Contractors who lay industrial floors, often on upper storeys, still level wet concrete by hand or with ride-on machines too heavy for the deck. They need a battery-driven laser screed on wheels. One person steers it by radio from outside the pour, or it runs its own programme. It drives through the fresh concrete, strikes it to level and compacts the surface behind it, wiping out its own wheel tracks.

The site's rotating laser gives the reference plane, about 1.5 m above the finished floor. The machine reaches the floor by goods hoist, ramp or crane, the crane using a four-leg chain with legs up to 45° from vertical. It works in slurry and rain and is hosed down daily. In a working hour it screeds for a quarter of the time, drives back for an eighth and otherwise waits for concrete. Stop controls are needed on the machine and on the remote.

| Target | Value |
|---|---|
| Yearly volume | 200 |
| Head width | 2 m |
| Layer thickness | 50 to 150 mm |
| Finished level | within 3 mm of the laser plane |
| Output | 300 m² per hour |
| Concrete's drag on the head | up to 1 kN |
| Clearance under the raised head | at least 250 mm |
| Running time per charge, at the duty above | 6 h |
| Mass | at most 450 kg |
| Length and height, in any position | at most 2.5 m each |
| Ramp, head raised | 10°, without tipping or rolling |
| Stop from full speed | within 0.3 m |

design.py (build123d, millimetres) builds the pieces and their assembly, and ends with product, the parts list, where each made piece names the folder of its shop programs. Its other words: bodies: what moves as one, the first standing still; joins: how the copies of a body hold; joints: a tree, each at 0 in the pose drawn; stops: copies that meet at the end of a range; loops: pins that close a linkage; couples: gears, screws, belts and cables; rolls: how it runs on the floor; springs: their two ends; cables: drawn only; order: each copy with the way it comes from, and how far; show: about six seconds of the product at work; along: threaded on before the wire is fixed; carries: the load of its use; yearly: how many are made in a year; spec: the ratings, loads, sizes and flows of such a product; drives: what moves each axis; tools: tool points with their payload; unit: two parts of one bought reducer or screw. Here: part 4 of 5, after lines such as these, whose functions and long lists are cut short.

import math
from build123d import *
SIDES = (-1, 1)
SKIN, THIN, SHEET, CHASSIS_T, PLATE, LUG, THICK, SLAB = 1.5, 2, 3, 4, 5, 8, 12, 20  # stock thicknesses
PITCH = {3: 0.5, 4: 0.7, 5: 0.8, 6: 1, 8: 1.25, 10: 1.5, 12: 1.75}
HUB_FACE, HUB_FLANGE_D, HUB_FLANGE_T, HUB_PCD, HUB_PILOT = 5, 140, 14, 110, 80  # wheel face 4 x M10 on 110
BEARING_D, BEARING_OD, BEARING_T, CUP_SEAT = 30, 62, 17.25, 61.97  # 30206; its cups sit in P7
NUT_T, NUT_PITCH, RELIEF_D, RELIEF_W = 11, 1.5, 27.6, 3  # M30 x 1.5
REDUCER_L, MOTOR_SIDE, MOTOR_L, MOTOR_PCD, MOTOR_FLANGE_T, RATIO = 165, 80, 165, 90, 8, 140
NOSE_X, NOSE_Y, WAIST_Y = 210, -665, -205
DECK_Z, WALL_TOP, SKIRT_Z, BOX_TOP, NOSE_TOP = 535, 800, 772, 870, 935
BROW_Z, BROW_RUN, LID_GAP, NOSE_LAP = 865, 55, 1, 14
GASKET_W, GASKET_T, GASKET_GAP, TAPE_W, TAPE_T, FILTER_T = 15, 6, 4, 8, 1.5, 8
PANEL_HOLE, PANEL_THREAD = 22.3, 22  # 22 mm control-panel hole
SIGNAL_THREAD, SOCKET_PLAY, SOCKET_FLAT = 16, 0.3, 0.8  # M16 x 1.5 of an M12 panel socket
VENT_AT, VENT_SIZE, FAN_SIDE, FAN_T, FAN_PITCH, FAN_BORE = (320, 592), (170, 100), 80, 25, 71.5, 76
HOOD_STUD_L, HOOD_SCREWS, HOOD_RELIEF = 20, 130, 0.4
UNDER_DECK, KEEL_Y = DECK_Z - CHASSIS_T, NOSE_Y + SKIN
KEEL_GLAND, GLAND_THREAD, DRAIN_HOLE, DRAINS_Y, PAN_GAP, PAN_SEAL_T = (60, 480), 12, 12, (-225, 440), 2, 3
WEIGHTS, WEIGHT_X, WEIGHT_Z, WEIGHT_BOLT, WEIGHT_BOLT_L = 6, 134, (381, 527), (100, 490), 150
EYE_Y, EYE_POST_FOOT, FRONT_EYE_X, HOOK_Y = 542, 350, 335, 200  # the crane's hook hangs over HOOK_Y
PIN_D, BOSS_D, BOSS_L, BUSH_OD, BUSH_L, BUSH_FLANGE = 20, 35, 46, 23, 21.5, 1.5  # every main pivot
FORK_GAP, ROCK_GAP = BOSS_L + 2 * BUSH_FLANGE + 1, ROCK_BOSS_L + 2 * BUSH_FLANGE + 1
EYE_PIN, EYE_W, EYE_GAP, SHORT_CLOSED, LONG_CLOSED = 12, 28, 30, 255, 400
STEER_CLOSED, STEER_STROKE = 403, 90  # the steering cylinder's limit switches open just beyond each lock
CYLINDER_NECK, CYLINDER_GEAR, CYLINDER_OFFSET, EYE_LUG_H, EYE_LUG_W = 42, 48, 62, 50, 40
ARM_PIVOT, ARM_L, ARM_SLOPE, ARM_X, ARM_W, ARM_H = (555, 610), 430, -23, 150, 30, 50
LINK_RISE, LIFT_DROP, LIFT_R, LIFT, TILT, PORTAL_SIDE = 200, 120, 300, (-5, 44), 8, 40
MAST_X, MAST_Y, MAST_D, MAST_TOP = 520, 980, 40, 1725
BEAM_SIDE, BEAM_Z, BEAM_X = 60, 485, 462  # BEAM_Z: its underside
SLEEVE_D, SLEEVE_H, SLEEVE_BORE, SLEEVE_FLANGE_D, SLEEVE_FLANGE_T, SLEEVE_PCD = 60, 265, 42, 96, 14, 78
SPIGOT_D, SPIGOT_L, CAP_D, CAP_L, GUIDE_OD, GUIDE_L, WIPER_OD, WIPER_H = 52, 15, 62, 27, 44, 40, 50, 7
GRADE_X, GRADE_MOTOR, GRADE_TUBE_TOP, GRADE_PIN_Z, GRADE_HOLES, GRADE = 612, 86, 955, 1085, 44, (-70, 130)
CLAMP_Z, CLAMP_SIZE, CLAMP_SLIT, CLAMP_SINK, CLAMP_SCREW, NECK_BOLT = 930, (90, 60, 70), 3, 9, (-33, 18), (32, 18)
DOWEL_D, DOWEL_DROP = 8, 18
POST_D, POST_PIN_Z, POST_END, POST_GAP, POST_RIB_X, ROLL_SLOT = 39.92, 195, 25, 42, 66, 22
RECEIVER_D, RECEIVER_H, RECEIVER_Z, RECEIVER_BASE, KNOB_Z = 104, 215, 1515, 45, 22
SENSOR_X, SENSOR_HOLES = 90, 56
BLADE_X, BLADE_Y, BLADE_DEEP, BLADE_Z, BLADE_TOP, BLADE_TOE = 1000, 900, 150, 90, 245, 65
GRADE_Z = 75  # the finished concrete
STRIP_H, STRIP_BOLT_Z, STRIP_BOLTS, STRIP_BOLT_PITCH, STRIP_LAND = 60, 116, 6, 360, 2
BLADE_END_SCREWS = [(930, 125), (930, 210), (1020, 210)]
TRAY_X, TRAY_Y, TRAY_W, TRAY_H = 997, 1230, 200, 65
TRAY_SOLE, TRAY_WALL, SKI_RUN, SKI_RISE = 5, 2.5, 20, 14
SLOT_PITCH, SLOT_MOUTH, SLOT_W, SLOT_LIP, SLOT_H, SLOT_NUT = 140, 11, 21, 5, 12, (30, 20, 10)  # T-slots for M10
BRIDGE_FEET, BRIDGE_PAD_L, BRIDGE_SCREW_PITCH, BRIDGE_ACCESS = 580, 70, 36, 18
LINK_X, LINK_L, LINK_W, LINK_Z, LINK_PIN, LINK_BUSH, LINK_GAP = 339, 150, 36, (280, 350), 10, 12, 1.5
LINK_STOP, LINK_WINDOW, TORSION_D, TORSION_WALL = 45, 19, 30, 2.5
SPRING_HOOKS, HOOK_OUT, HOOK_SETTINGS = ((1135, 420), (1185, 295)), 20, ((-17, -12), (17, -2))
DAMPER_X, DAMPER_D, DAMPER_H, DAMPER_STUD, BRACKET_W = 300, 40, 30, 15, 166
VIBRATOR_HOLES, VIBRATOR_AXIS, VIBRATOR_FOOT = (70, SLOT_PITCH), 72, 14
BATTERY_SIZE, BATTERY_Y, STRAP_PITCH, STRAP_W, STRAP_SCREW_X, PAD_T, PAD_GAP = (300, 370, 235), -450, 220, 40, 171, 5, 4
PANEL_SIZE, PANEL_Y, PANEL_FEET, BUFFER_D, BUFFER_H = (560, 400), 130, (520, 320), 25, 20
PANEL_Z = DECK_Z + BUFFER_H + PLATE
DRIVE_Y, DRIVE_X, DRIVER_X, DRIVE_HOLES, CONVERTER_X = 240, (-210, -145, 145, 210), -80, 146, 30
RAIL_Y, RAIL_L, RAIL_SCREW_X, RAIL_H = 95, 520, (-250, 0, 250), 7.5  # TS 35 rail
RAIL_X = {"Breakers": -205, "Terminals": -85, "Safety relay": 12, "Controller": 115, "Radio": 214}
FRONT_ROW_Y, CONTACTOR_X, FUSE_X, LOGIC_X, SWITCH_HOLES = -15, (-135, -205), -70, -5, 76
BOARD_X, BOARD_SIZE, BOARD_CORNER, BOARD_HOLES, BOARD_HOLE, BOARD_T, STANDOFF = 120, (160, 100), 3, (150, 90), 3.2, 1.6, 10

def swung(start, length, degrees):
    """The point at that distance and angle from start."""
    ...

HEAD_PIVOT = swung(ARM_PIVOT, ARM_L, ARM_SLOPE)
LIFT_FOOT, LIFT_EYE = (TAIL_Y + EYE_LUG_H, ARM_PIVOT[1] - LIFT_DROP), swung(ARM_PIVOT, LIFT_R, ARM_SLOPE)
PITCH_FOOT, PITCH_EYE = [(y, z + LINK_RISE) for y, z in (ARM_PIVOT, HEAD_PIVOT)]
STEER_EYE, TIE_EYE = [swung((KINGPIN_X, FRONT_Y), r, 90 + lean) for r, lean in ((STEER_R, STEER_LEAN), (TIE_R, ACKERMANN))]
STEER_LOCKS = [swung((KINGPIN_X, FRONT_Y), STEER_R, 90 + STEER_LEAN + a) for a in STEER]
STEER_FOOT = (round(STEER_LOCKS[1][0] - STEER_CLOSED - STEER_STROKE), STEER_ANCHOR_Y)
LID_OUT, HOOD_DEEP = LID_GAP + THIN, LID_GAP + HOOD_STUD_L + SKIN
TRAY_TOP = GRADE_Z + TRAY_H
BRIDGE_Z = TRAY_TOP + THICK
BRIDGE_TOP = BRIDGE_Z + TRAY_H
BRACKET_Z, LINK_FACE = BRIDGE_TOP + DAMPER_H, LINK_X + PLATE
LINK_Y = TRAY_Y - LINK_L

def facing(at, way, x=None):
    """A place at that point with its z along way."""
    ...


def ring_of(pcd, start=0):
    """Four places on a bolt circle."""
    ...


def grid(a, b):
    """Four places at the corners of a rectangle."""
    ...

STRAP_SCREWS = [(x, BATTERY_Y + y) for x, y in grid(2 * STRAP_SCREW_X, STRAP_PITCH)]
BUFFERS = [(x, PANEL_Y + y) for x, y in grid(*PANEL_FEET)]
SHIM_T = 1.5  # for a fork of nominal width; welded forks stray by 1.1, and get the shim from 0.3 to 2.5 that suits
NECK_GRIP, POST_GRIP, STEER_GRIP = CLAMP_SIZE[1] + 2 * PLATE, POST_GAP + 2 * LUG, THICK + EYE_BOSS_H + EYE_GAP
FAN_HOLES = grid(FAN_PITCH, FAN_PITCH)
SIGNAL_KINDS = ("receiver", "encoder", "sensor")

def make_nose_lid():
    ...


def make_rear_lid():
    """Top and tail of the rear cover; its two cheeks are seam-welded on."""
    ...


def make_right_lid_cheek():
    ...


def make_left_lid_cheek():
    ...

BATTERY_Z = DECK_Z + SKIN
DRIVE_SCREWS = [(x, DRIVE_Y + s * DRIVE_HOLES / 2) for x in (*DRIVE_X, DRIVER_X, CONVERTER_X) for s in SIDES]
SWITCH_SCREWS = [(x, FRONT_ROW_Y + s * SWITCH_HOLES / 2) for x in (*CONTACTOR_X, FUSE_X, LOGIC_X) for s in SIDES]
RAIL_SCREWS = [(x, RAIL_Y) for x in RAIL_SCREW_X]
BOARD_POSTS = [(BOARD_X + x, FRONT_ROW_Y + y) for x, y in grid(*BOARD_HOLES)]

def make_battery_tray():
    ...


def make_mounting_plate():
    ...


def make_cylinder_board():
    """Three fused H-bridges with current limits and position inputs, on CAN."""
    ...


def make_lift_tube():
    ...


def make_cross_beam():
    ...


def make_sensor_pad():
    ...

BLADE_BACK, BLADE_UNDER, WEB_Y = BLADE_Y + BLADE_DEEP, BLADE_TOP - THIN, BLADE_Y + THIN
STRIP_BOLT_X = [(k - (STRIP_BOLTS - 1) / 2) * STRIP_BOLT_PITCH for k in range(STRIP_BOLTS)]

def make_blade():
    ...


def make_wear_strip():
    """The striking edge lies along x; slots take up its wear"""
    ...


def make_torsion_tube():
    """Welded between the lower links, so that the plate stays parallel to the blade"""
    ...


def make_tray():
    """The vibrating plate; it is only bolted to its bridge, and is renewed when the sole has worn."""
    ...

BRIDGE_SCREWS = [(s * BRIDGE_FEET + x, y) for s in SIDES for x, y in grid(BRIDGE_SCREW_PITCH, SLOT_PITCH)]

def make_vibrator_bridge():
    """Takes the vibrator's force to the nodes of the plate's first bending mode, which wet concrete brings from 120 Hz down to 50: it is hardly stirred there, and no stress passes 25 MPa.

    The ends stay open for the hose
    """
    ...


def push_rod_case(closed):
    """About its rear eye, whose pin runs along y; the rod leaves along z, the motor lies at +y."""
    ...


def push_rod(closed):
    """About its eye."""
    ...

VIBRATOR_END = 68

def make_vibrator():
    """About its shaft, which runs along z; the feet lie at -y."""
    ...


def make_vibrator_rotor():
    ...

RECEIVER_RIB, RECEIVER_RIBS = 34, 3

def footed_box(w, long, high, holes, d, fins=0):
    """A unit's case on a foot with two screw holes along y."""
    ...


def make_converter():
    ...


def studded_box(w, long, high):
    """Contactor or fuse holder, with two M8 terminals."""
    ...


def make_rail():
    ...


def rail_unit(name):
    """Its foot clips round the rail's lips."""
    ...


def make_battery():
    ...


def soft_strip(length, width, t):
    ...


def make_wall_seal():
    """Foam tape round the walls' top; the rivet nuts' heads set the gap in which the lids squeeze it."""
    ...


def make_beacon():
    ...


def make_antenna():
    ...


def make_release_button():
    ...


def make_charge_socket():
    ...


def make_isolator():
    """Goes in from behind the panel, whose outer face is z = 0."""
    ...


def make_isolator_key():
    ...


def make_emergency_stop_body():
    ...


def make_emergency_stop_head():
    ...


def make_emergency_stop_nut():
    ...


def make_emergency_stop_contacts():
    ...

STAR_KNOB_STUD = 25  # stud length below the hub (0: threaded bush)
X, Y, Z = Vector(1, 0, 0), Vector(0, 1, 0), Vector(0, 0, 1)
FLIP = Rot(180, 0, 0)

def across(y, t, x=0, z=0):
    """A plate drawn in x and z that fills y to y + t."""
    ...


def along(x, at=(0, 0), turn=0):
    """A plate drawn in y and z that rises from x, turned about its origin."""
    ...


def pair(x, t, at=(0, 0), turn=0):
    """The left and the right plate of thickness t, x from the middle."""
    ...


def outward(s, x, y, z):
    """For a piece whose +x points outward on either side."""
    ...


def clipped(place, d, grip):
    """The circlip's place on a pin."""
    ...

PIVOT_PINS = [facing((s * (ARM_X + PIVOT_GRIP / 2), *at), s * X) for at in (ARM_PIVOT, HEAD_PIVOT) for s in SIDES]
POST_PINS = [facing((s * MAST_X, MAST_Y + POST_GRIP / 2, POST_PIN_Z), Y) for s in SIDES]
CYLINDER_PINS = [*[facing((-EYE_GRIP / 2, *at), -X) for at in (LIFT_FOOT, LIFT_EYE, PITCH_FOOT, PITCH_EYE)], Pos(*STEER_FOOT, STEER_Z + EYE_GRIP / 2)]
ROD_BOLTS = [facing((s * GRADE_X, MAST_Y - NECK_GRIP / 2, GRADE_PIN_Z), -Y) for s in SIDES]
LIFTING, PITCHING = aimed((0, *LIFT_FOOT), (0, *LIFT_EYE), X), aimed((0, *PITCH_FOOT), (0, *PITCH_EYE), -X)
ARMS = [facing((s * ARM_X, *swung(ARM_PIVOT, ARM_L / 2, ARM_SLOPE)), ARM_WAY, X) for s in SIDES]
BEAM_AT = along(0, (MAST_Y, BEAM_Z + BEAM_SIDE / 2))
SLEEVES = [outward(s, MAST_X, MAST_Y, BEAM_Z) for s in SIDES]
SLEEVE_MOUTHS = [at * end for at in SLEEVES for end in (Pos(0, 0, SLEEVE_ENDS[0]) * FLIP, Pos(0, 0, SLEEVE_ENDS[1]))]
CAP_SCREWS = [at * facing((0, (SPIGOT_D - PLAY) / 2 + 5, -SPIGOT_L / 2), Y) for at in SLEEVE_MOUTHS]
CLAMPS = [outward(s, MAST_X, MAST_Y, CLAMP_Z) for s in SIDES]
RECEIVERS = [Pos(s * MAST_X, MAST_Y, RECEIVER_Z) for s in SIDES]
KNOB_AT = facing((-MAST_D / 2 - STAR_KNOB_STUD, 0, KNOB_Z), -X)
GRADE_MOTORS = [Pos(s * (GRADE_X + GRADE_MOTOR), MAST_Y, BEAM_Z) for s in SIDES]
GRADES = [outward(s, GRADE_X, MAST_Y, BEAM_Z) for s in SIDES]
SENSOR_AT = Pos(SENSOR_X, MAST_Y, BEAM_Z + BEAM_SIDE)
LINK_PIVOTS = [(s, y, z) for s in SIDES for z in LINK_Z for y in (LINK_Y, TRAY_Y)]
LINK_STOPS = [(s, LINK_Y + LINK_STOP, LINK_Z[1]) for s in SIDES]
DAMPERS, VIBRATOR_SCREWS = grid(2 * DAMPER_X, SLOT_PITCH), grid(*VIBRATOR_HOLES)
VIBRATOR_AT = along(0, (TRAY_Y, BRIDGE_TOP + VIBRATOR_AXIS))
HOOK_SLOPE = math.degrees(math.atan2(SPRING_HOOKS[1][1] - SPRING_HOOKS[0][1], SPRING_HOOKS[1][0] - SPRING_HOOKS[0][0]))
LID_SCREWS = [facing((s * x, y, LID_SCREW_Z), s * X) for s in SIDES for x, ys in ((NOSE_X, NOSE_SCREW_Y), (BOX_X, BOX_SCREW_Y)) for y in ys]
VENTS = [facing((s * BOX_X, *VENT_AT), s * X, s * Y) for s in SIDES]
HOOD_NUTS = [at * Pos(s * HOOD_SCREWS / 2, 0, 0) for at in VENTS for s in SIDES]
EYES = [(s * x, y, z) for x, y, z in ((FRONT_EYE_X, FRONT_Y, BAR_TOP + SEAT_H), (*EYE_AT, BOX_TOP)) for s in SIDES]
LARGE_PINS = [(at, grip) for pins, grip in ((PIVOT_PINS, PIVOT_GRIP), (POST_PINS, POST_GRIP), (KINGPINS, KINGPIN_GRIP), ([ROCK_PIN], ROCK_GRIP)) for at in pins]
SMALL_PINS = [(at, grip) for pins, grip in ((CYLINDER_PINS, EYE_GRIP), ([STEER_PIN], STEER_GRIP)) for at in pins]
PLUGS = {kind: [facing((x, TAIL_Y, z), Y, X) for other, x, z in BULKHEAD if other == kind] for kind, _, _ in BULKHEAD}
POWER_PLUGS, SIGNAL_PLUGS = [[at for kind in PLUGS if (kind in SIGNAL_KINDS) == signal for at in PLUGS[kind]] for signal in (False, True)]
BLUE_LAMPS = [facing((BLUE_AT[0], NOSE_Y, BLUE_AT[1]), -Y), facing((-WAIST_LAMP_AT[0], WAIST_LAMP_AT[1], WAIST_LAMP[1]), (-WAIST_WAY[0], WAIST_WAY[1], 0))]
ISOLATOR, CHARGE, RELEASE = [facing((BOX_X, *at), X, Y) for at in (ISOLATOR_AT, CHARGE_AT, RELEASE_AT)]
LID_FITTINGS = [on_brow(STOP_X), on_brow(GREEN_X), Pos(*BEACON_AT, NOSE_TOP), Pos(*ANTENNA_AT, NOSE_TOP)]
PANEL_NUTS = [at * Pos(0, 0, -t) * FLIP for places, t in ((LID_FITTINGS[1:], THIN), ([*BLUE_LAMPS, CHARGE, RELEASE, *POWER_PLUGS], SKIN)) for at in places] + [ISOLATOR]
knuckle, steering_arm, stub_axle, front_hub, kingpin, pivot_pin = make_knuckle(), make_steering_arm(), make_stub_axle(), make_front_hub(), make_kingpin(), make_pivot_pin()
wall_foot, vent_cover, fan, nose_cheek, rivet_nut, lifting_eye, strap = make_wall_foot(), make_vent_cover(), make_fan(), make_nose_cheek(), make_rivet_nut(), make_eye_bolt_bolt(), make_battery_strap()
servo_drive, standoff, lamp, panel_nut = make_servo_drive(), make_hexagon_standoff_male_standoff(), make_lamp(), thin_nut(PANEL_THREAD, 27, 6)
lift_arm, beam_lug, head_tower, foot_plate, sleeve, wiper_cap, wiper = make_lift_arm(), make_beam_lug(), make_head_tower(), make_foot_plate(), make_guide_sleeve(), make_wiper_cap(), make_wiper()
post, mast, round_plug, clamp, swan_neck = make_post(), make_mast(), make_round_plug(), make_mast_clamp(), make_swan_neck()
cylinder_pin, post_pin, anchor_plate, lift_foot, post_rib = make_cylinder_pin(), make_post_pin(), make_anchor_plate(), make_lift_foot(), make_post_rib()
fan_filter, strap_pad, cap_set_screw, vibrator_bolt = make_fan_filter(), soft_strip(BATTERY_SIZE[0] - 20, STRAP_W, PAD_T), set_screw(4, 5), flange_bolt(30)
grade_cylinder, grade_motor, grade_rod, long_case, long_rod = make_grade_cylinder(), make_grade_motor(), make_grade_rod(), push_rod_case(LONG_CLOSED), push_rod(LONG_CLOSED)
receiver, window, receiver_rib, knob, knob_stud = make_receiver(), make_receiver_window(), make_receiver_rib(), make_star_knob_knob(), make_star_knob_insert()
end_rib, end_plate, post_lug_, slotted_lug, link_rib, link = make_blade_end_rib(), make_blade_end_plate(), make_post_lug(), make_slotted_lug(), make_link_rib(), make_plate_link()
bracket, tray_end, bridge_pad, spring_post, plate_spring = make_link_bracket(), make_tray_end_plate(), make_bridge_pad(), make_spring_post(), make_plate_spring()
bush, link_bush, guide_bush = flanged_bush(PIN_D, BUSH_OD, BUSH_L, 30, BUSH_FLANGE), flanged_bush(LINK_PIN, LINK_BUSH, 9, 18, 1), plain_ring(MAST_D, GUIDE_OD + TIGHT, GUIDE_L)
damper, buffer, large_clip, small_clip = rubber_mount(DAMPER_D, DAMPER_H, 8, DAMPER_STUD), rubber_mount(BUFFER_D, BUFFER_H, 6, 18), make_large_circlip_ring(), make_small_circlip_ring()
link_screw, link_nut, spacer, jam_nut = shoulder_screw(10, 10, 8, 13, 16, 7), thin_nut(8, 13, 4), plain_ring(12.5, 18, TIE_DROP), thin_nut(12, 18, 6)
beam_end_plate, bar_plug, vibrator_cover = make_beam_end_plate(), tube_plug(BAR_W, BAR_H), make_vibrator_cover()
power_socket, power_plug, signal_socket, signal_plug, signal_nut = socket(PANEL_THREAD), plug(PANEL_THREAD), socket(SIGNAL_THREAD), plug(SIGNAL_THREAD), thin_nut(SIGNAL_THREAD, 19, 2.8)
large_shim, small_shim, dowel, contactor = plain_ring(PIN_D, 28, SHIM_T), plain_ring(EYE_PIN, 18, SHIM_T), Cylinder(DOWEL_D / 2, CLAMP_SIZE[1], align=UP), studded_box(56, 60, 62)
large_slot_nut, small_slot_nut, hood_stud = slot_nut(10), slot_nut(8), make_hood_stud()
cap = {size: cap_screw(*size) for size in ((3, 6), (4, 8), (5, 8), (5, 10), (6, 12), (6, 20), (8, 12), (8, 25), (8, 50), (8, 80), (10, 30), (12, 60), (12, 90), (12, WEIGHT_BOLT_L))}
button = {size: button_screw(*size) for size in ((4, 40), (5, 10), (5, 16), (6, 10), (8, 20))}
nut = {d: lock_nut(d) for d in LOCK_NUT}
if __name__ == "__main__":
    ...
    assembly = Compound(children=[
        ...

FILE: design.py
        *[at * Pos(0, 0, -SKIN) * FLIP * fan for at in VENTS],  # Fan
        *[at * Pos(u, v, FILTER_T) * button[4, 40] for at in VENTS for u, v in FAN_HOLES],  # Fan screw
        *[at * Pos(u, v, -SKIN - FAN_T) * FLIP * nut[4] for at in VENTS for u, v in FAN_HOLES],  # Fan nut
        Pos() * make_nose_lid(),  # Nose lid-1
        *[at * nose_cheek for at in pair(NOSE_X + LID_GAP, THIN)],  # Nose cheek
        Pos() * make_rear_lid(),  # Rear lid-1
        Pos() * make_left_lid_cheek(),  # Left lid cheek-1
        Pos() * make_right_lid_cheek(),  # Right lid cheek-1
        Pos(0, WAIST_Y + LID_OUT + GASKET_W / 2, BOX_TOP) * soft_strip(2 * (NOSE_X + LID_OUT), GASKET_W, GASKET_T),  # Lid gasket-1
        Pos(0, 0, WALL_TOP) * make_wall_seal(),  # Wall seal-1
        *[at * rivet_nut for at in LID_SCREWS + HOOD_NUTS],  # Rivet nut
        *[at * Pos(0, 0, LID_OUT) * button[5, 16] for at in LID_SCREWS],  # Lid screw
        *[Location((x, y, z), (0, 0, math.degrees(math.atan2(y - HOOK_Y, x)))) * lifting_eye for x, y, z in EYES],  # Lifting eye
        LID_FITTINGS[0] * make_emergency_stop_body(),  # Stop collar-1
        LID_FITTINGS[0] * make_emergency_stop_head(),  # Stop button-1
        LID_FITTINGS[0] * make_emergency_stop_nut(),  # Stop nut-1
        LID_FITTINGS[0] * make_emergency_stop_contacts(),  # Stop contacts-1
        LID_FITTINGS[1] * lamp,  # Green lamp-1
        LID_FITTINGS[2] * make_beacon(),  # Beacon-1
        LID_FITTINGS[3] * make_antenna(),  # Antenna-1
        *[at * lamp for at in BLUE_LAMPS],  # Blue lamp
        CHARGE * make_charge_socket(),  # Charge socket-1
        RELEASE * make_release_button(),  # Release button-1
        ISOLATOR * make_isolator(),  # Isolator-1
        ISOLATOR * make_isolator_key(),  # Isolator key-1
        *[at * power_socket for at in PLUGS["grade"]],  # Socket
        *[at * power_plug for at in PLUGS["grade"]],  # Plug
        *[at * power_socket for at in PLUGS["lift"]],  # Lift socket
        *[at * power_plug for at in PLUGS["lift"]],  # Lift plug
        *[at * power_socket for at in PLUGS["pitch"]],  # Pitch socket
        *[at * power_plug for at in PLUGS["pitch"]],  # Pitch plug
        *[at * power_socket for at in PLUGS["vibrator"]],  # Vibrator socket
        *[at * power_plug for at in PLUGS["vibrator"]],  # Vibrator plug
        *[at * signal_socket for at in PLUGS["receiver"]],  # Receiver socket
        *[at * signal_plug for at in PLUGS["receiver"]],  # Receiver plug
        *[at * signal_socket for at in PLUGS["encoder"]],  # Encoder socket
        *[at * signal_plug for at in PLUGS["encoder"]],  # Encoder plug
        *[at * signal_socket for at in PLUGS["sensor"]],  # Sensor socket
        *[at * signal_plug for at in PLUGS["sensor"]],  # Sensor plug
        *[at * Pos(0, 0, -SKIN) * FLIP * signal_nut for at in SIGNAL_PLUGS],  # Signal nut
        *[at * panel_nut for at in PANEL_NUTS],  # Panel nut

        Pos(0, BATTERY_Y, DECK_Z) * make_battery_tray(),  # Battery tray-1
        Pos(0, BATTERY_Y, BATTERY_Z) * make_battery(),  # Battery-1
        *[Pos(0, BATTERY_Y + s * STRAP_PITCH / 2, BATTERY_Z) * strap for s in SIDES],  # Battery strap
        *[Pos(0, BATTERY_Y + s * STRAP_PITCH / 2, BATTERY_Z + BATTERY_SIZE[2] + PAD_GAP) * FLIP * strap_pad for s in SIDES],  # Strap pad
        *[Pos(x, y, BATTERY_Z + SHEET) * cap[5, 10] for x, y in STRAP_SCREWS],  # Strap screw
        *[Pos(x, y, DECK_Z) * buffer for x, y in BUFFERS],  # Buffer
        *[Pos(x, y, UNDER_DECK) * FLIP * nut[6] for x, y in BUFFERS],  # Buffer nut
        Pos(0, PANEL_Y, PANEL_Z - PLATE) * make_mounting_plate(),  # Mounting plate-1
        *[Pos(x, y, PANEL_Z) * cap[6, 12] for x, y in BUFFERS],  # Buffer screw
        *[Pos(x, DRIVE_Y, PANEL_Z) * servo_drive for x in DRIVE_X],  # Servo drive
        Pos(DRIVER_X, DRIVE_Y, PANEL_Z) * servo_drive,  # Vibrator driver-1
        Pos(CONVERTER_X, DRIVE_Y, PANEL_Z) * make_converter(),  # Converter-1
        *[Pos(x, FRONT_ROW_Y, PANEL_Z) * contactor for x in CONTACTOR_X],  # Contactor
        Pos(LOGIC_X, FRONT_ROW_Y, PANEL_Z) * footed_box(50, 60, 40, SWITCH_HOLES, 4, fins=4),  # Logic converter-1
        Pos(FUSE_X, FRONT_ROW_Y, PANEL_Z) * studded_box(32, 60, 30),  # Main fuse-1
        *[Pos(x, y, PANEL_Z + SHEET) * cap[4, 8] for x, y in DRIVE_SCREWS + SWITCH_SCREWS],  # Unit screw
        Pos(0, RAIL_Y, PANEL_Z) * make_rail(),  # Rail-1
        *[Pos(x, y, PANEL_Z + 1) * cap[4, 8] for x, y in RAIL_SCREWS],  # Rail screw
        Pos(RAIL_X["Breakers"], RAIL_Y, PANEL_Z) * rail_unit("Breakers"),  # Breakers-1
        Pos(RAIL_X["Terminals"], RAIL_Y, PANEL_Z) * rail_unit("Terminals"),  # Terminals-1
        Pos(RAIL_X["Safety relay"], RAIL_Y, PANEL_Z) * rail_unit("Safety relay"),  # Safety relay-1
        Pos(RAIL_X["Controller"], RAIL_Y, PANEL_Z) * rail_unit("Controller"),  # Controller-1
        Pos(RAIL_X["Radio"], RAIL_Y, PANEL_Z) * rail_unit("Radio"),  # Radio-1
        *[Pos(x, y, PANEL_Z) * standoff for x, y in BOARD_POSTS],  # Standoff
        Pos(BOARD_X, FRONT_ROW_Y, PANEL_Z + STANDOFF) * make_cylinder_board(),  # Cylinder board-1
        *[Pos(x, y, PANEL_Z + STANDOFF + BOARD_T) * cap[3, 6] for x, y in BOARD_POSTS],  # Board screw

        *[at * lift_arm for at in ARMS],  # Lift arm
        along(0, swung(ARM_PIVOT, LIFT_R + EYE_LUG_H + ARM_H / 2, ARM_SLOPE), ARM_SLOPE) * make_lift_tube(),  # Lift tube-1
        *[at * pivot_pin for at in PIVOT_PINS],  # Pivot pin
        *[at * post_pin for at in POST_PINS],  # Post pin
        *[at * Pos(0, 0, -grip - SHIM_T) * large_shim for at, grip in LARGE_PINS],  # Large shim
        *[clipped(at, PIN_D, grip) * large_clip for at, grip in LARGE_PINS],  # Large circlip
        LIFTING[0] * push_rod_case(SHORT_CLOSED),  # Lift cylinder-1
        LIFTING[1] * push_rod(SHORT_CLOSED),  # Lift rod-1
        PITCHING[0] * long_case,  # Pitch cylinder-1
        PITCHING[1] * long_rod,  # Pitch rod-1
        *[at * cylinder_pin for at in CYLINDER_PINS],  # Cylinder pin
        *[at * Pos(0, 0, -grip - SHIM_T) * small_shim for at, grip in SMALL_PINS],  # Small shim
        *[clipped(at, EYE_PIN, grip) * small_clip for at, grip in SMALL_PINS],  # Small circlip

        BEAM_AT * make_cross_beam(),  # Cross beam-1
        *[BEAM_AT * end * Pos(0, 0, BEAM_X) * beam_end_plate for end in (FLIP, Pos())],  # Beam end plate
        *[at * beam_lug for x in (ARM_X - FORK_GAP / 2 - LUG, ARM_X + FORK_GAP / 2) for at in pair(x, LUG, HEAD_PIVOT)],  # Beam lug
        *[at * head_tower for at in pair(EYE_GAP / 2, LUG, PITCH_EYE)],  # Head tower
        SENSOR_AT * make_sensor_pad(),  # Sensor pad-1

        SENSOR_AT * Pos(0, 0, LUG) * Rot(0, 0, 90) * footed_box(36, 42, 28, SENSOR_HOLES, 5),  # Tilt sensor-1
        *[SENSOR_AT * Pos(s * SENSOR_HOLES / 2, 0, LUG + SHEET) * cap[5, 10] for s in SIDES],  # Sensor screw
        *[at * Pos(0, 0, -THICK) * foot_plate for at in SLEEVES],  # Foot plate
        *[at * sleeve for at in SLEEVES],  # Guide sleeve
        *[at * Pos(x, y, SLEEVE_FLANGE_T) * cap[8, 25] for at in SLEEVES for x, y in ring_of(SLEEVE_PCD, 45)],  # Sleeve screw
        *[at * Pos(0, 0, -GUIDE_L) * guide_bush for at in SLEEVE_MOUTHS],  # Guide bush
        *[at * wiper for at in SLEEVE_MOUTHS],  # Wiper
        *[at * wiper_cap for at in SLEEVE_MOUTHS],  # Wiper cap
        *[at * cap_set_screw for at in CAP_SCREWS],  # Wiper screw
        *[at * grade_cylinder for at in GRADES],  # Grade cylinder
        *[at * grade_motor for at in GRADE_MOTORS],  # Grade motor
        *[Pos(s * GRADE_X, MAST_Y, GRADE_PIN_Z) * grade_rod for s in SIDES],  # Grade rod
        *[at * Pos(x, y, -THICK) * FLIP * cap[6, 20] for at in GRADES for x, y in grid(GRADE_HOLES, GRADE_HOLES)],  # Grade screw
        *[Pos(s * MAST_X, MAST_Y, POST_PIN_Z) * post for s in SIDES],  # Post
        *[at * clamp for at in CLAMPS],  # Mast clamp
        *[at * facing((0, -CLAMP_SIZE[1] / 2, -DOWEL_DROP), Y) * dowel for at in CLAMPS],  # Post dowel
        *[at * facing((CLAMP_SCREW[0], CLAMP_SINK - CLAMP_SIZE[1] / 2, k * CLAMP_SCREW[1]), -Y) * cap[8, 50] for at in CLAMPS for k in SIDES],  # Clamp screw
        *[at * across(y, PLATE) * swan_neck for at in CLAMPS for y in (-NECK_GRIP / 2, NECK_GRIP / 2 - PLATE)],  # Swan neck
        *[facing((s * (MAST_X + NECK_BOLT[0]), MAST_Y - NECK_GRIP / 2, CLAMP_Z + k * NECK_BOLT[1]), -Y) * cap[8, 80] for s in SIDES for k in SIDES],  # Neck bolt
        *[facing((s * (MAST_X + NECK_BOLT[0]), MAST_Y + NECK_GRIP / 2, CLAMP_Z + k * NECK_BOLT[1]), Y) * nut[8] for s in SIDES for k in SIDES],  # Neck nut
        *[at * cap[12, 90] for at in ROD_BOLTS],  # Rod bolt
        *[at * Pos(0, 0, -NECK_GRIP) * FLIP * nut[12] for at in ROD_BOLTS],  # Rod nut
        *[at * mast for at in CLAMPS],  # Mast
        *[Pos(s * MAST_X, MAST_Y, MAST_TOP) * round_plug for s in SIDES],  # Mast plug
        *[Pos(s * MAST_X, MAST_Y, POST_PIN_Z - POST_END) * FLIP * round_plug for s in SIDES],  # Post plug
        *[at * receiver for at in RECEIVERS],  # Receiver
        *[at * window for at in RECEIVERS],  # Receiver window
        *[Location((s * MAST_X, MAST_Y, RECEIVER_Z), (0, 0, k * 360 / RECEIVER_RIBS - 90)) * receiver_rib for s in SIDES for k in range(RECEIVER_RIBS)],  # Receiver rib
        *[at * KNOB_AT * knob for at in RECEIVERS],  # Receiver knob
        *[at * KNOB_AT * knob_stud for at in RECEIVERS],  # Knob stud

        Pos() * make_blade(),  # Blade-1
        across(BLADE_Y - PLATE, PLATE, 0, GRADE_Z) * make_wear_strip(),  # Wear strip-1
        *[facing((x, BLADE_Y - PLATE, STRIP_BOLT_Z), -Y) * button[8, 20] for x in STRIP_BOLT_X],  # Strip bolt
        *[facing((x, WEB_Y, STRIP_BOLT_Z), Y) * nut[8] for x in STRIP_BOLT_X],  # Strip nut
        *[at * end_rib for at in pair(BLADE_X - PLATE, PLATE)],  # Blade end rib
        *[at * end_plate for at in pair(BLADE_X, SHEET)],  # Blade end plate
        *[facing((s * (BLADE_X + SHEET), y, z), s * X) * button[6, 10] for s in SIDES for y, z in BLADE_END_SCREWS],  # Blade end screw
        *[across(y, LUG, -MAST_X, POST_PIN_Z) * post_lug_ for y in (MAST_Y - POST_GAP / 2 - LUG, MAST_Y + POST_GAP / 2)],  # Post lug
        *[across(y, LUG, MAST_X, POST_PIN_Z) * slotted_lug for y in (MAST_Y - POST_GAP / 2 - LUG, MAST_Y + POST_GAP / 2)],  # Slotted lug
        *[at * post_rib for x in (MAST_X - POST_RIB_X - SHEET, MAST_X + POST_RIB_X) for at in pair(x, SHEET)],  # Post rib
        *[at * link_rib for at in pair(LINK_X, PLATE)],  # Link rib
        *[pair(LINK_FACE + LINK_GAP, LUG, (LINK_Y, z))[k] * link for k in (0, 1) for z in LINK_Z],  # Plate link
        along(0, (LINK_Y + LINK_STOP, LINK_Z[0])) * make_torsion_tube(),  # Torsion tube-1
        *[facing((s * (LINK_FACE + LINK_GAP), y, z), -s * X) * link_bush for s, y, z in LINK_PIVOTS],  # Link bush
        *[facing((s * LINK_FACE, y, z), s * X) * link_screw for s, y, z in LINK_PIVOTS],  # Link screw
        *[facing((s * LINK_FACE, y, z), s * X) * link_screw for s, y, z in LINK_STOPS],  # Stop screw
        *[facing((s * LINK_X, y, z), -s * X) * link_nut for s, y, z in LINK_PIVOTS + LINK_STOPS],  # Link nut
        *[facing((s * LINK_X, *at), -s * X) * spring_post for s in SIDES for at in SPRING_HOOKS],  # Spring post
        *[along(s * (LINK_X - HOOK_OUT), SPRING_HOOKS[0], HOOK_SLOPE) * plate_spring for s in SIDES],  # Plate spring
        *[outward(s, DAMPER_X, TRAY_Y, BRACKET_Z) * bracket for s in SIDES],  # Link bracket
        *[Pos(x, TRAY_Y + y, BRIDGE_TOP) * damper for x, y in DAMPERS],  # Damper
        *[Pos(x, TRAY_Y + y, BRIDGE_TOP - SLOT_LIP) * small_slot_nut for x, y in DAMPERS],  # Damper nut
        *[Pos(x, TRAY_Y + y, BRACKET_Z + PLATE) * cap[8, 12] for x, y in DAMPERS],  # Damper screw
        Pos(0, TRAY_Y, GRADE_Z) * make_tray(),  # Tray-1
        *[at * tray_end for at in pair(TRAY_X, SHEET, (TRAY_Y, GRADE_Z))],  # Tray end plate
        *[Pos(s * BRIDGE_FEET, TRAY_Y, TRAY_TOP) * bridge_pad for s in SIDES],  # Bridge pad
        *[Pos(x, TRAY_Y + y, BRIDGE_Z + TRAY_SOLE) * cap[10, 30] for x, y in BRIDGE_SCREWS],  # Bridge screw
        *[Pos(x, TRAY_Y + y, z - SLOT_LIP) * large_slot_nut for spots, z in ((BRIDGE_SCREWS, TRAY_TOP), (VIBRATOR_SCREWS, BRIDGE_TOP)) for x, y in spots],  # Slot nut
        Pos(0, TRAY_Y, BRIDGE_Z) * make_vibrator_bridge(),  # Vibrator bridge-1
        VIBRATOR_AT * make_vibrator(),  # Vibrator-1
        *[VIBRATOR_AT * end * Pos(0, 0, VIBRATOR_END) * vibrator_cover for end in (FLIP, Pos())],  # Vibrator cover
        VIBRATOR_AT * make_vibrator_rotor(),  # Vibrator rotor-1
        *[Pos(x, TRAY_Y + y, BRIDGE_TOP + VIBRATOR_FOOT) * vibrator_bolt for x, y in VIBRATOR_SCREWS],  # Vibrator screw
    ])


# ---------------------------------------------------------------- the product

STEEL, STRONG, SHAFT, TURNED, ALLOY, LIGHT = "mild steel S235", "structural steel S355", "alloy steel 42CrMo4", "steel C45", "aluminium 6061-T6", "aluminium 5052-H32"
GREY, BLUE, DARK, BLACK, ZINC = "#8b9099 paint", "#2f7fe0 paint", "#4a4e57 paint", "#1d1d21 paint", "zinc steel"


def made(material, finish, *names):
    return {name: {"folder": name.lower().replace(" ", "_"), "material": material, "finish": finish} for name in names}


def standard(size, *names, **more):
    return {name: {"bought": size, **more} for name in names}


def unit(name, sold_as, material, finish, grams, *threads, **more):
    return {name: {"bought": sold_as, "material": material, "finish": finish, "grams": grams, **({"threads": list(threads)} if threads else {}), **more}}


def thread(male, d, start, end, pitch=None):
    """start, end: points, or heights on the z axis."""
    start, end = [p if isinstance(p, (tuple, list)) else (0, 0, p) for p in (start, end)]
    return {"male": male, "d": d, "pitch": pitch or PITCH[d], "from": start, "to": end}


PANEL_MALE = thread(True, PANEL_THREAD, 0, -14, 1.5)
WHEEL = "wheel: lugged tyre 5.00-16, 660 x 130, on steel disc rim 3.00 x 16, 4 x M10 on 110, 300 kg"
TAPER = "taper roller bearing 30206, 30 x 62 x 17.25"
REDUCER = "planetary reducer size 115, three stages, 140:1, 330 N m, 500 peak, hollow output 25 with two keyways, IP65"
SERVO = "servo motor 80 mm, 48 V 750 W, 3000 rpm, 2.39 N m, with spring brake of 2 N m and absolute encoder, IP65"
LONG_CYLINDER = f"electric linear actuator 24 V 150 W, 2500 N, 22 mm/s, stroke {STEER_STROKE}, closed {STEER_CLOSED}, self-locking, with potentiometer, limit switches and hand override, IP66"
PITCH_CYLINDER = "electric linear actuator 24 V 150 W, 2500 N, 22 mm/s, stroke 60, closed 400, self-locking, with potentiometer, limit switches and hand override, IP66"
SHORT_CYLINDER = "electric linear actuator 24 V 150 W, 6000 N, 9 mm/s, stroke 100, closed 255, self-locking, with potentiometer, limit switches and hand override, IP66"
SERVO_CYLINDER = "servo cylinder 48 V 200 W, fold-back belt 2:1, ball screw 16 x 5, 1400 N, stroke 200, with brake and absolute encoder, IP65"
VIBRATOR = "vibration motor, brushless 48 V 200 W, 3000 rpm, 2.3 kN, IP66"
RECEIVER = "all-round laser receiver 24 V 3 W, window 160, proportional CAN output, for a 40 mm mast"
ROD_END, STOP_BUTTON = "rod end M12, male, right-hand, bore 12, 19 kN", "emergency stop button 22 mm, 40 mm head, twist release, 2 NC"
KNOB = "star knob 40, M8x25 stud, DIN 6336"
MAIN_SWITCH = "battery isolator switch 60 V 100 A with key"
CONNECTOR = {
    "grade": "circular connector 22 mm, 4 power + 2 brake pins, 60 V 15 A, IP67",
    "vibrator": "circular connector 22 mm, 3 power + 5 signal pins, 60 V 15 A, IP67",
    "lift": "circular connector 22 mm, 2 power + 3 signal pins, keying N, 60 V 15 A, IP67",
    "pitch": "circular connector 22 mm, 2 power + 3 signal pins, keying W, 60 V 15 A, IP67",
    "receiver": "circular connector M12 A, 5 pins, 60 V 4 A, IP67",
    "encoder": "circular connector M12 A, 12 pins, 30 V 1.5 A, IP67",
    "sensor": "circular connector M12 B, 5 pins, 60 V 4 A, IP67",
}
EXTRUDED, IRON = "aluminium 6063-T6", "ductile iron"


def connector(kind, socket_name, plug_name):
    d, grams = (SIGNAL_THREAD, 20) if kind in SIGNAL_KINDS else (PANEL_THREAD, 35)
    return {**unit(socket_name, CONNECTOR[kind], "brass, nickel plated", "nickel", grams, thread(True, d, 0, -14, 1.5)), **unit(plug_name, CONNECTOR[kind], "PA6", "black plastic", grams)}


pieces = {
    **made(STEEL, DARK, "Deck", "Left keel side", "Right keel side", "Chin plate", "Axle bulkhead", "Axle pedestal", "Keel bulkhead", "Belly plate", "Bay wall", "Drive plate",
           "Lift tower", "Lift cheek", "Lift foot", "Portal tube", "Cylinder lug", "Eye post", "Eye plate", "Counterweight", "Axle bar", "Axle post", "Axle cheek", "Anchor plate", "Steering arm", "Lift arm", "Lift tube"),
    **made(STRONG, DARK, "Rocking boss", "Pivot boss", "Spring seat", "Eye boss", "Knuckle"),
    **made("spring steel", "#b8232b paint", "Axle spring"),
    **made(TURNED, ZINC, "Rocking pin", "Kingpin", "Pivot pin", "Post pin", "Tie rod"),
    **made(SHAFT, ZINC, "Cylinder pin", "Steering pin"),
    **made(IRON, DARK, "Front hub", "Bearing housing"),
    **made(STRONG, "blackened steel", "Wheel flange"),
    **made(TURNED, "bright steel", "Bearing spacer"),
    **made(SHAFT, "blackened steel", "Stub axle", "Drive shaft"),
    **made("steel DC01", GREY, "Front panel", "Left wall", "Right wall", "Rear wall", "Wall foot"),
    **made(LIGHT, BLUE, "Nose lid", "Nose cheek", "Rear lid", "Left lid cheek", "Right lid cheek"),
    **made(LIGHT, "aluminium", "Mounting plate", "Bay pan", "Tray end plate", "Bridge pad"),
    **made("steel DC01", BLACK, "Vent cover"),
    **made("galvanised steel DX51D", ZINC, "Battery tray", "Battery strap"),
    **made("FR4", "green", "Cylinder board"),
    **made(STEEL, BLACK, "Cross beam", "Beam lug", "Head tower", "Sensor pad", "Foot plate", "Swan neck", "Blade", "Blade end rib", "Post lug", "Slotted lug", "Post rib", "Link rib", "Plate link",
           "Link bracket", "Torsion tube"),
    **made(EXTRUDED, BLACK, "Tray", "Vibrator bridge"),
    **made("wear steel 450 HB", BLACK, "Wear strip"),
    **made("stainless steel 304", "stainless steel", "Blade end plate"),
    **made(ALLOY, BLACK, "Guide sleeve", "Mast clamp"),
    **made(ALLOY, "aluminium", "Wiper cap", "Mast"),
    **made(TURNED, "chrome", "Post"),
    **made(STEEL, BLACK, "Beam end plate"),

    **standard("ISO4762 M3x6", "Board screw"), **standard("ISO4762 M4x8", "Unit screw", "Rail screw"), **standard("ISO4762 M5x10", "Sensor screw", "Strap screw"), **standard("ISO2338 8x60", "Post dowel"),
    **standard("ISO4762 M5x8", "Foot screw"), **standard("ISO4762 M6x12", "Buffer screw"), **standard("ISO4762 M6x20", "Grade screw", "Motor screw"), **standard("ISO4762 M8x12", "Damper screw"),
    **standard("ISO4762 M8x25", "Stub screw", "Sleeve screw", "Drive screw"), **standard("ISO4762 M8x50", "Clamp screw"), **standard("ISO4762 M8x80", "Neck bolt"),
    **standard("ISO4762 M10x30", "Housing screw", "Bridge screw"), **standard(f"ISO4762 M12x{WEIGHT_BOLT_L}", "Weight bolt"), **standard("ISO4762 M12x60", "Tie bolt"), **standard("ISO4026 M8x16", "Kingpin screw"),
    **standard("ISO7380 M4x40", "Fan screw"), **standard("ISO7380 M5x10", "Pan screw"), **standard("ISO7380 M5x16", "Lid screw"), **standard("ISO7380 M6x10", "Blade end screw"),
    **standard("ISO7380 M8x20", "Strip bolt"), **standard("ISO10511 M4", "Fan nut"), **standard("ISO7040 M8", "Neck nut", "Strip nut"), **standard("ISO7040 M12", "Tie nut", "Rod nut", "Weight nut"),
    **standard("ISO7040 M6", "Buffer nut"), **standard("ISO4035 M8", "Link nut"), **standard("ISO4035 M12", "Jam nut"), **standard("ISO4026 M4x5", "Wiper screw"), **standard("ISO4762 M12x90", "Rod bolt"),
    **unit("Wheel bolt", "ribbed self-locking flange bolt M10 x 20, class 10.9", "steel", ZINC, 27, thread(True, 10, 0, -20)),
    **unit("Vibrator screw", "ribbed self-locking flange bolt M10 x 30, class 10.9", "steel", ZINC, 33, thread(True, 10, 0, -30)),
    **unit("Slot nut", "T-slot nut M10, 30 x 20 x 10", "steel", ZINC, 41, thread(False, 10, 0, -SLOT_NUT[2])),
    **unit("Damper nut", "T-slot nut M8, 30 x 20 x 10", "steel", ZINC, 43, thread(False, 8, 0, -SLOT_NUT[2])),
    **unit("Thumb screw", "knurled thumb screw DIN 464 M5 x 10, A2", "stainless steel 304", "stainless steel", 16, thread(True, 5, 0, -10)),
    **unit("Hood stud", "spacer stud M5 x 20, inner and outer thread, 8 across flats", "steel", ZINC, 8, thread(True, 5, 0, -8), thread(False, 5, HOOD_STUD_L, HOOD_STUD_L - 12)),
    **unit("Large shim", "shim ring 20 x 28 x 1.5, steel, DIN 988", "steel", ZINC, 3.5),
    **unit("Small shim", "shim ring 12 x 18 x 1.5, steel, DIN 988", "steel", ZINC, 1.7),
    **unit("Link screw", "shoulder screw 10 x 10, M8, ISO 7379, 12.9", "alloy steel 12.9", "blackened steel", 20, thread(True, 8, 0, -13)),
    **unit("Stop screw", "shoulder screw 10 x 10, M8, ISO 7379, 12.9", "alloy steel 12.9", "blackened steel", 20, thread(True, 8, 0, -13)),
    **unit("Large circlip", "shaft circlip DIN 471 20 x 1.2, groove 19 x 1.3", "spring steel", "blackened spring steel", 1.3, flexible=True),
    **unit("Small circlip", "shaft circlip DIN 471 12 x 1, groove 11.5 x 1.1", "spring steel", "blackened spring steel", 0.5, flexible=True),
    **unit("Pivot bush", "flanged composite bush 20 x 23 x 21.5, flange 30", "mild steel strip with sintered bronze and PTFE lining", "tin-plated steel", 20),
    **unit("Link bush", "flanged composite bush 10 x 12 x 9, flange 18", "mild steel strip with sintered bronze and PTFE lining", "tin-plated steel", 3),
    **unit("Guide bush", "wrapped composite bush 40 x 44 x 40", "mild steel strip with sintered bronze and PTFE lining", "tin-plated steel", 79),
    **unit("Wiper", "rod wiper seal 40 x 50 x 7, polyurethane", "rubber", "black rubber", 5),
    **unit("Rivet nut", "knurled steel rivet nut M5 for a 7 mm hole, as set", ZINC, ZINC, 2, thread(False, 5, LID_GAP, -12)),
    **unit("Lifting eye", "swivelling eye bolt M12, 750 kg in any direction, zinc-plated", "forged steel", ZINC, 163, thread(True, 12, 0, -20.5)),
    **unit("Bar plug", "ribbed end plug for tube 60 x 40 x 3", "polyethylene", "black plastic", 10),
    **unit("Mast plug", "ribbed end plug for round tube 40 x 3", "polyethylene", "black plastic", 7),
    **unit("Post plug", "ribbed end plug for round tube 40 x 3", "polyethylene", "black plastic", 7),
    **unit("Keel gland", "nylon cable gland M12 x 1.5 with sealing lip, for a lead of 6 mm, IP68", "PA6", "black plastic", 4, thread(True, GLAND_THREAD, 0, -8, 1.5)),
    **unit("Gland nut", "hex lock nut M12x1.5, 15 across flats, 2.8 high", "PA6", "black plastic", 1, thread(False, GLAND_THREAD, 0, 2.8, 1.5)),
    **unit("Drain", "one-way umbrella drain valve for a 12 mm hole, 2 mm panel", "rubber EPDM", "black rubber", 1, flexible=True),
    **unit("Bearing cup", TAPER, "bearing steel 100Cr6", "ground steel", 76),
    **unit("Bearing cone", TAPER, "bearing steel 100Cr6", "ground steel", 154),
    **unit("Hub seal", "rotary shaft seal 40 x 62 x 7, type AS, nbr", "rubber", "black rubber", 27),
    **unit("Bearing nut", "self-locking slotted nut GUK 6 with nylon ring, M30 x 1.5", "steel", ZINC, 55, thread(False, BEARING_D, 0, NUT_T, NUT_PITCH)),
    **unit("Hub cap", "sealing cap 62, steel cup covered in NBR", "rubber NBR", "black rubber", 45),
    **unit("Key", "parallel key DIN6885 A 8 x 7 x 70, steel C45", TURNED, "bright steel", 30),
    **unit("Rod end", ROD_END, ZINC, ZINC, 59, thread(True, 12, -54, -21)),
    **unit("Rod end ball", ROD_END, "bearing steel", "chrome", 26),
    **unit("Tie spacer", "spacer sleeve 12.5 x 18 x 15", "steel", ZINC, 15),
    **unit("Damper", "rubber buffer mount 40 x 30 M8, stud 15 mm and tapped hole", "rubber NR bonded to steel", "black rubber", 84, thread(True, 8, 0, -DAMPER_STUD), thread(False, 8, DAMPER_H, DAMPER_H - 10)),
    **unit("Buffer", "rubber buffer mount 25 x 20 M6, stud 18 mm and tapped hole", "rubber NR bonded to steel", "black rubber", 28, thread(True, 6, 0, -18), thread(False, 6, BUFFER_H, BUFFER_H - 10)),
    **unit("Spring post", "grooved spring anchor post 12 x 27, M8", "steel", ZINC, 23, thread(True, 8, 0, -PLATE)),
    **unit("Plate spring", "extension spring 3 x 25, 21 coils, free length 112, 3.2 N/mm, 45 N initial tension, with eyes", "stainless spring steel 301", "stainless steel", 88),
    **unit("Standoff", "male-female hexagon standoff M3 x 10 + 6, 5.5 across flats, brass", "brass", "brass", 2, thread(True, 3, -0.75, -6), thread(False, 3, STANDOFF, STANDOFF - 6)),
    **unit("Receiver knob", KNOB, "PA6-GF30", "black plastic", 16.5),
    **unit("Knob stud", KNOB, ZINC, ZINC, 15.3, thread(True, 8, 0, -STAR_KNOB_STUD)),

    **unit("Tyre", WHEEL, "rubber NR", "#77746c rubber", 6500),
    **unit("Rim", WHEEL, "steel", "#3c3c40 paint", 5600),
    **unit("Reducer", REDUCER, "steel and aluminium", "#34363b paint", 6700, *[thread(False, 10, (x, y, 0), (x, y, -18)) for x, y in ring_of(HUB_PCD, 45)],
           *[thread(False, 6, (x, y, -REDUCER_L), (x, y, 15 - REDUCER_L)) for x, y in ring_of(MOTOR_PCD, 45)]),
    **unit("Reducer input", REDUCER, "steel", "bright steel", 250),
    **unit("Reducer output", REDUCER, "steel", "bright steel", 1300),
    **unit("Wheel motor", SERVO, "aluminium and steel", "black paint", 2500),
    **unit("Wheel motor rotor", SERVO, "steel", "bright steel", 900),
    **unit("Steering cylinder", LONG_CYLINDER, "aluminium and steel", "#34363b paint", 2900),
    **unit("Steering rod", LONG_CYLINDER, "stainless steel", "chrome", 900),
    **unit("Pitch cylinder", PITCH_CYLINDER, "aluminium and steel", "#34363b paint", 2900),
    **unit("Pitch rod", PITCH_CYLINDER, "stainless steel", "chrome", 900),
    **unit("Lift cylinder", SHORT_CYLINDER, "aluminium and steel", "#34363b paint", 2900),
    **unit("Lift rod", SHORT_CYLINDER, "stainless steel", "chrome", 600),
    **unit("Grade cylinder", SERVO_CYLINDER, "aluminium and steel", BLACK, 2900, *[thread(False, 6, (x, y, 0), (x, y, 12)) for x, y in grid(GRADE_HOLES, GRADE_HOLES)]),
    **unit("Grade motor", SERVO_CYLINDER, "aluminium and steel", "#8d8f94 paint", 1500),
    **unit("Grade rod", SERVO_CYLINDER, "stainless steel", "chrome", 1000),
    **unit("Vibrator", VIBRATOR, "aluminium and steel", "#c8501e paint", 4200),
    **unit("Vibrator cover", VIBRATOR, "aluminium", "#c8501e paint", 300),
    **unit("Vibrator rotor", VIBRATOR, "steel", "bright steel", 3100),
    **unit("Receiver", RECEIVER, "aluminium", "black paint", 1100, thread(False, 8, (-MAST_D / 2, 0, KNOB_Z), (-33, 0, KNOB_Z))),
    **unit("Receiver window", RECEIVER, "PC", "#c4464a plastic", 200),
    **unit("Receiver rib", RECEIVER, "aluminium", "aluminium", 45),
    **unit("Tilt sensor", "two-axis tilt sensor with three-axis gyroscope for heading, 24 V, CAN, IP67", "aluminium", "black paint", 150),
    **unit("Battery", "lithium-ion battery pack 48 V 90 Ah, 100 A, with protection board, thermistors and two handles", "steel case", "#2b2d33 paint", 40000),
    **unit("Servo drive", "DC servo drive 48 V, 25 A, 50 A peak, CAN, brake output, quick stop and two-channel safe torque off", "aluminium", "black paint", 550),
    **unit("Vibrator driver", "brushless motor driver 48 V 10 A, CAN, stop input", "aluminium", "black paint", 500),
    **unit("Converter", "DC-DC converter 48 V to 24 V, 600 W", "aluminium", "aluminium", 1100),
    **unit("Logic converter", "DC-DC converter 48 V to 24 V, 100 W, current-limited", "aluminium", "aluminium", 250),
    **unit("Contactor", "DC contactor 100 A, coil 24 V, with mirror contact and switched precharge", "PBT-GF30 V0", "black plastic", 450),
    **unit("Main fuse", "fuse 100 A 58 V in a bolt-down holder", "PBT-GF30 V0", "black plastic", 110),
    **unit("Rail", "DIN rail TS 35 x 7.5, 520 long", "steel", ZINC, 170),
    **unit("Breakers", "six DC circuit breakers 60 V: 25, 4, 50, 25, 10 and 16 A", "PA6 V0", "white plastic", 720),
    **unit("Terminals", "rail terminal blocks, 13 poles, 125 A", "PA6 V0", "grey plastic", 260),
    **unit("Safety relay", "two-channel safety relay 24 V with manual reset, feedback loop, and instant and delayed outputs", "PA6 V0", "yellow plastic", 320),
    **unit("Controller", "programmable motion controller 24 V 10 W, two CAN ports", "PC-ABS V0", "#d8d4c4 plastic", 600),
    **unit("Radio", "radio remote-control receiver 24 V, 200 m, CAN, with stop and start contacts", "PC-ABS V0", "#2f4f9f plastic", 220),
    **unit("Fan", "axial fan 80 x 80 x 25, 24 V 2.4 W, 64 m3/h", "PBT-GF30", "black plastic", 74),
    **unit("Fan filter", "splash and dust filter for an 80 mm fan, mat under a snap-on grid, IP54", "PP", "black plastic", 12),
    **unit("Lid gasket", "self-adhesive EPDM foam tape 15 x 6", "foam", "black rubber", 6),
    **unit("Wall seal", "self-adhesive EPDM foam tape 8 x 1.5, with a slip skin", "foam", "black rubber", 7),
    **unit("Foot seal", "self-adhesive closed-cell EPDM foam tape 22 x 3", "foam", "black rubber", 30),
    **unit("Pan seal", "self-adhesive closed-cell EPDM foam tape 3 thick, 42 and 8 wide", "foam", "black rubber", 25),
    **unit("Strap pad", "self-adhesive rubber strip 40 x 5", "rubber", "black rubber", 70),
    **unit("Stop collar", STOP_BUTTON, "PA6", "black plastic", 14, thread(True, PANEL_THREAD, -13, -0.5, 1.5)),
    **unit("Stop button", STOP_BUTTON, "PA6", "red plastic", 14),
    **unit("Stop nut", STOP_BUTTON, "PA6", "grey plastic", 4, thread(False, PANEL_THREAD, -8, -THIN, 1.5)),
    **unit("Stop contacts", STOP_BUTTON, "PA6", "grey plastic", 28),
    **unit("Green lamp", "signal lamp 22 mm, LED, 24 V 0.5 W, green", "PC", "#35e0a0 plastic", 17, PANEL_MALE),
    **unit("Blue lamp", "signal lamp 22 mm, LED, 24 V 0.5 W, blue", "PC", "#a8d4ff plastic", 17, PANEL_MALE),
    **unit("Beacon", "LED dome beacon with sounder 24 V 3 W, green, 22 mm stud", "PC", "#c8ffe6 plastic", 150, PANEL_MALE),
    **unit("Antenna", "stub antenna 433 MHz, 22 mm stud", "ASA", "white plastic", 70, PANEL_MALE),
    **unit("Charge socket", "charging socket 60 V 25 A with cap, 22 mm", "PA6 V0", "black plastic", 40, PANEL_MALE),
    **unit("Isolator", MAIN_SWITCH, "PA6 V0", "black plastic", 170, thread(True, PANEL_THREAD, -SKIN, 18, 1.5)),
    **unit("Isolator key", MAIN_SWITCH, "PA6", "red plastic", 15),
    **unit("Release button", "push button 22 mm, momentary, 24 V 3 A, IP67", "PA6", "black plastic", 30, PANEL_MALE),
    **connector("grade", "Socket", "Plug"),
    **{name: entry for kind in CONNECTOR if kind != "grade" for name, entry in connector(kind, f"{kind.capitalize()} socket", f"{kind.capitalize()} plug").items()},
    **unit("Signal nut", "hex lock nut M16x1.5, 19 across flats, 2.8 high", "brass, nickel plated", "nickel", 3, thread(False, SIGNAL_THREAD, 0, 2.8, 1.5)),
    **unit("Panel nut", "lock nut M22 x 1.5", "brass, nickel plated", "nickel", 12, thread(False, PANEL_THREAD, 0, 6, 1.5)),
}


def n(piece, *numbers):
    """Names of copies."""
    return [f"{piece}-{k}" for k in numbers]


def share(piece, count, k=0):
    """The k-th run of count copies: one side's, or one wheel's."""
    return n(piece, *range(k * count + 1, (k + 1) * count + 1))


def each(k, *pieces):
    """The k-th copy (from 0) of each piece."""
    return [f"{piece}-{k + 1}" for piece in pieces]


def clip(size, *numbers):
    """The shim and the circlip of each of these pins."""
    return [*n(f"{size} shim", *numbers), *n(f"{size} circlip", *numbers)]


def joined(how, host, *copies):
    return [[copy, host, how] for copy in copies]


def put(copies, way=None, travel=0):
    copies = [copies] if isinstance(copies, str) else copies
    return {"put": copies, **({"from": [round(v, 4) for v in way], "travel": travel} if way else {})}


def group(name, *steps):
    return {"group": name, "steps": list(steps)}


def hinge(name, on, moves, at, axis, **more):
    return {"name": name, "type": "hinge", "on": on, "moves": moves, "at": list(at), "axis": list(axis), **more}


def slide(name, on, moves, place, ends, **more):
    return {"name": name, "type": "slide", "on": on, "moves": moves, "at": list(place.position), "axis": list(place.z_axis.direction), "range": [round(v, 1) for v in ends], **more}


def loop(a, b, at, axis, **more):
    return {"between": [a, b], "at": list(at), "axis": list(axis), **more}


def way_of(place):
    return place.z_axis.direction


SIDE = [(0, -1, "left"), (1, 1, "right")]
LINKS = ["lower links", "left upper link", "right upper link"]
STEER_ENDS = [math.dist(STEER_FOOT, lock) - math.dist(STEER_FOOT, STEER_EYE) for lock in STEER_LOCKS]
LIFT_ENDS = [math.dist(LIFT_FOOT, swung(ARM_PIVOT, LIFT_R, ARM_SLOPE + a)) - math.dist(LIFT_FOOT, LIFT_EYE) for a in LIFT]
PITCH_ENDS = [math.dist(PITCH_FOOT, swung(HEAD_PIVOT, LINK_RISE, 90 + a)) - ARM_L for a in (TILT, -TILT)]

bodies = {
    "frame": ["Deck-1"],
    "front axle": [*share("Axle bar", 2), *share("Bar plug", 4), *share("Axle post", 2), *share("Axle cheek", 2), "Rocking boss-1", *share("Pivot boss", 4), *share("Pivot bush", 8),
                   *n("Pivot bush", 17, 18), *share("Anchor plate", 2), *n("Spring seat", 1, 2, 5, 6), *share("Lifting eye", 2), "Cylinder pin-5", *clip("Small", 5)],
    "tie rod": ["Tie rod-1", *share("Rod end", 2), *share("Jam nut", 2)],
    "steering case": ["Steering cylinder-1"], "steering rod": ["Steering rod-1"],
    "lift case": ["Lift cylinder-1"], "lift rod": ["Lift rod-1"],
    "pitch case": ["Pitch cylinder-1"], "pitch rod": ["Pitch rod-1"],
    "lift frame": [*share("Lift arm", 2), "Lift tube-1", *share("Pivot boss", 4, 1), *share("Pivot bush", 8, 1), *n("Cylinder lug", 3, 4), "Cylinder pin-2", *clip("Small", 2)],
    "cross beam": ["Cross beam-1", *share("Beam lug", 4), "Sensor pad-1", "Tilt sensor-1", *n("Pivot pin", 3, 4), *clip("Large", 3, 4), "Cylinder pin-4", *clip("Small", 4),
                   *[copy for piece, count in (("Beam end plate", 2), ("Head tower", 2), ("Sensor screw", 2), ("Foot plate", 2), ("Guide sleeve", 2), ("Sleeve screw", 8), ("Guide bush", 4), ("Wiper", 4),
                                               ("Wiper cap", 4), ("Wiper screw", 4), ("Grade cylinder", 2), ("Grade motor", 2), ("Grade screw", 8)) for copy in share(piece, count)]],
    "blade": ["Blade-1", "Wear strip-1", *n("Link screw", 1, 3, 5, 7), *n("Link nut", 1, 3, 5, 7, 9, 10), *share("Post rib", 4), *n("Spring post", 1, 3), *share("Strip bolt", 6), *share("Strip nut", 6), *share("Blade end screw", 6),
              *[copy for piece in ("Blade end rib", "Blade end plate", "Post lug", "Slotted lug", "Link rib", "Stop screw", "Plate spring") for copy in share(piece, 2)]],
    LINKS[0]: [*n("Plate link", 1, 3), "Torsion tube-1", *n("Link bush", 1, 2, 5, 6)],
    **{LINKS[k + 1]: [f"Plate link-{2 * k + 2}", *share("Link bush", 2, 2 * k + 1)] for k in (0, 1)},
    "plate": ["Tray-1", *share("Bridge screw", 8), *share("Slot nut", 12), "Vibrator bridge-1", "Vibrator-1", *n("Link screw", 2, 4, 6, 8), *n("Link nut", 2, 4, 6, 8), *n("Spring post", 2, 4),
              *[copy for piece in ("Link bracket", "Vibrator cover", "Tray end plate", "Bridge pad") for copy in share(piece, 2)],
              *[copy for piece in ("Damper", "Damper screw", "Damper nut", "Vibrator screw") for copy in share(piece, 4)]],
    "vibrator rotor": ["Vibrator rotor-1"],
}
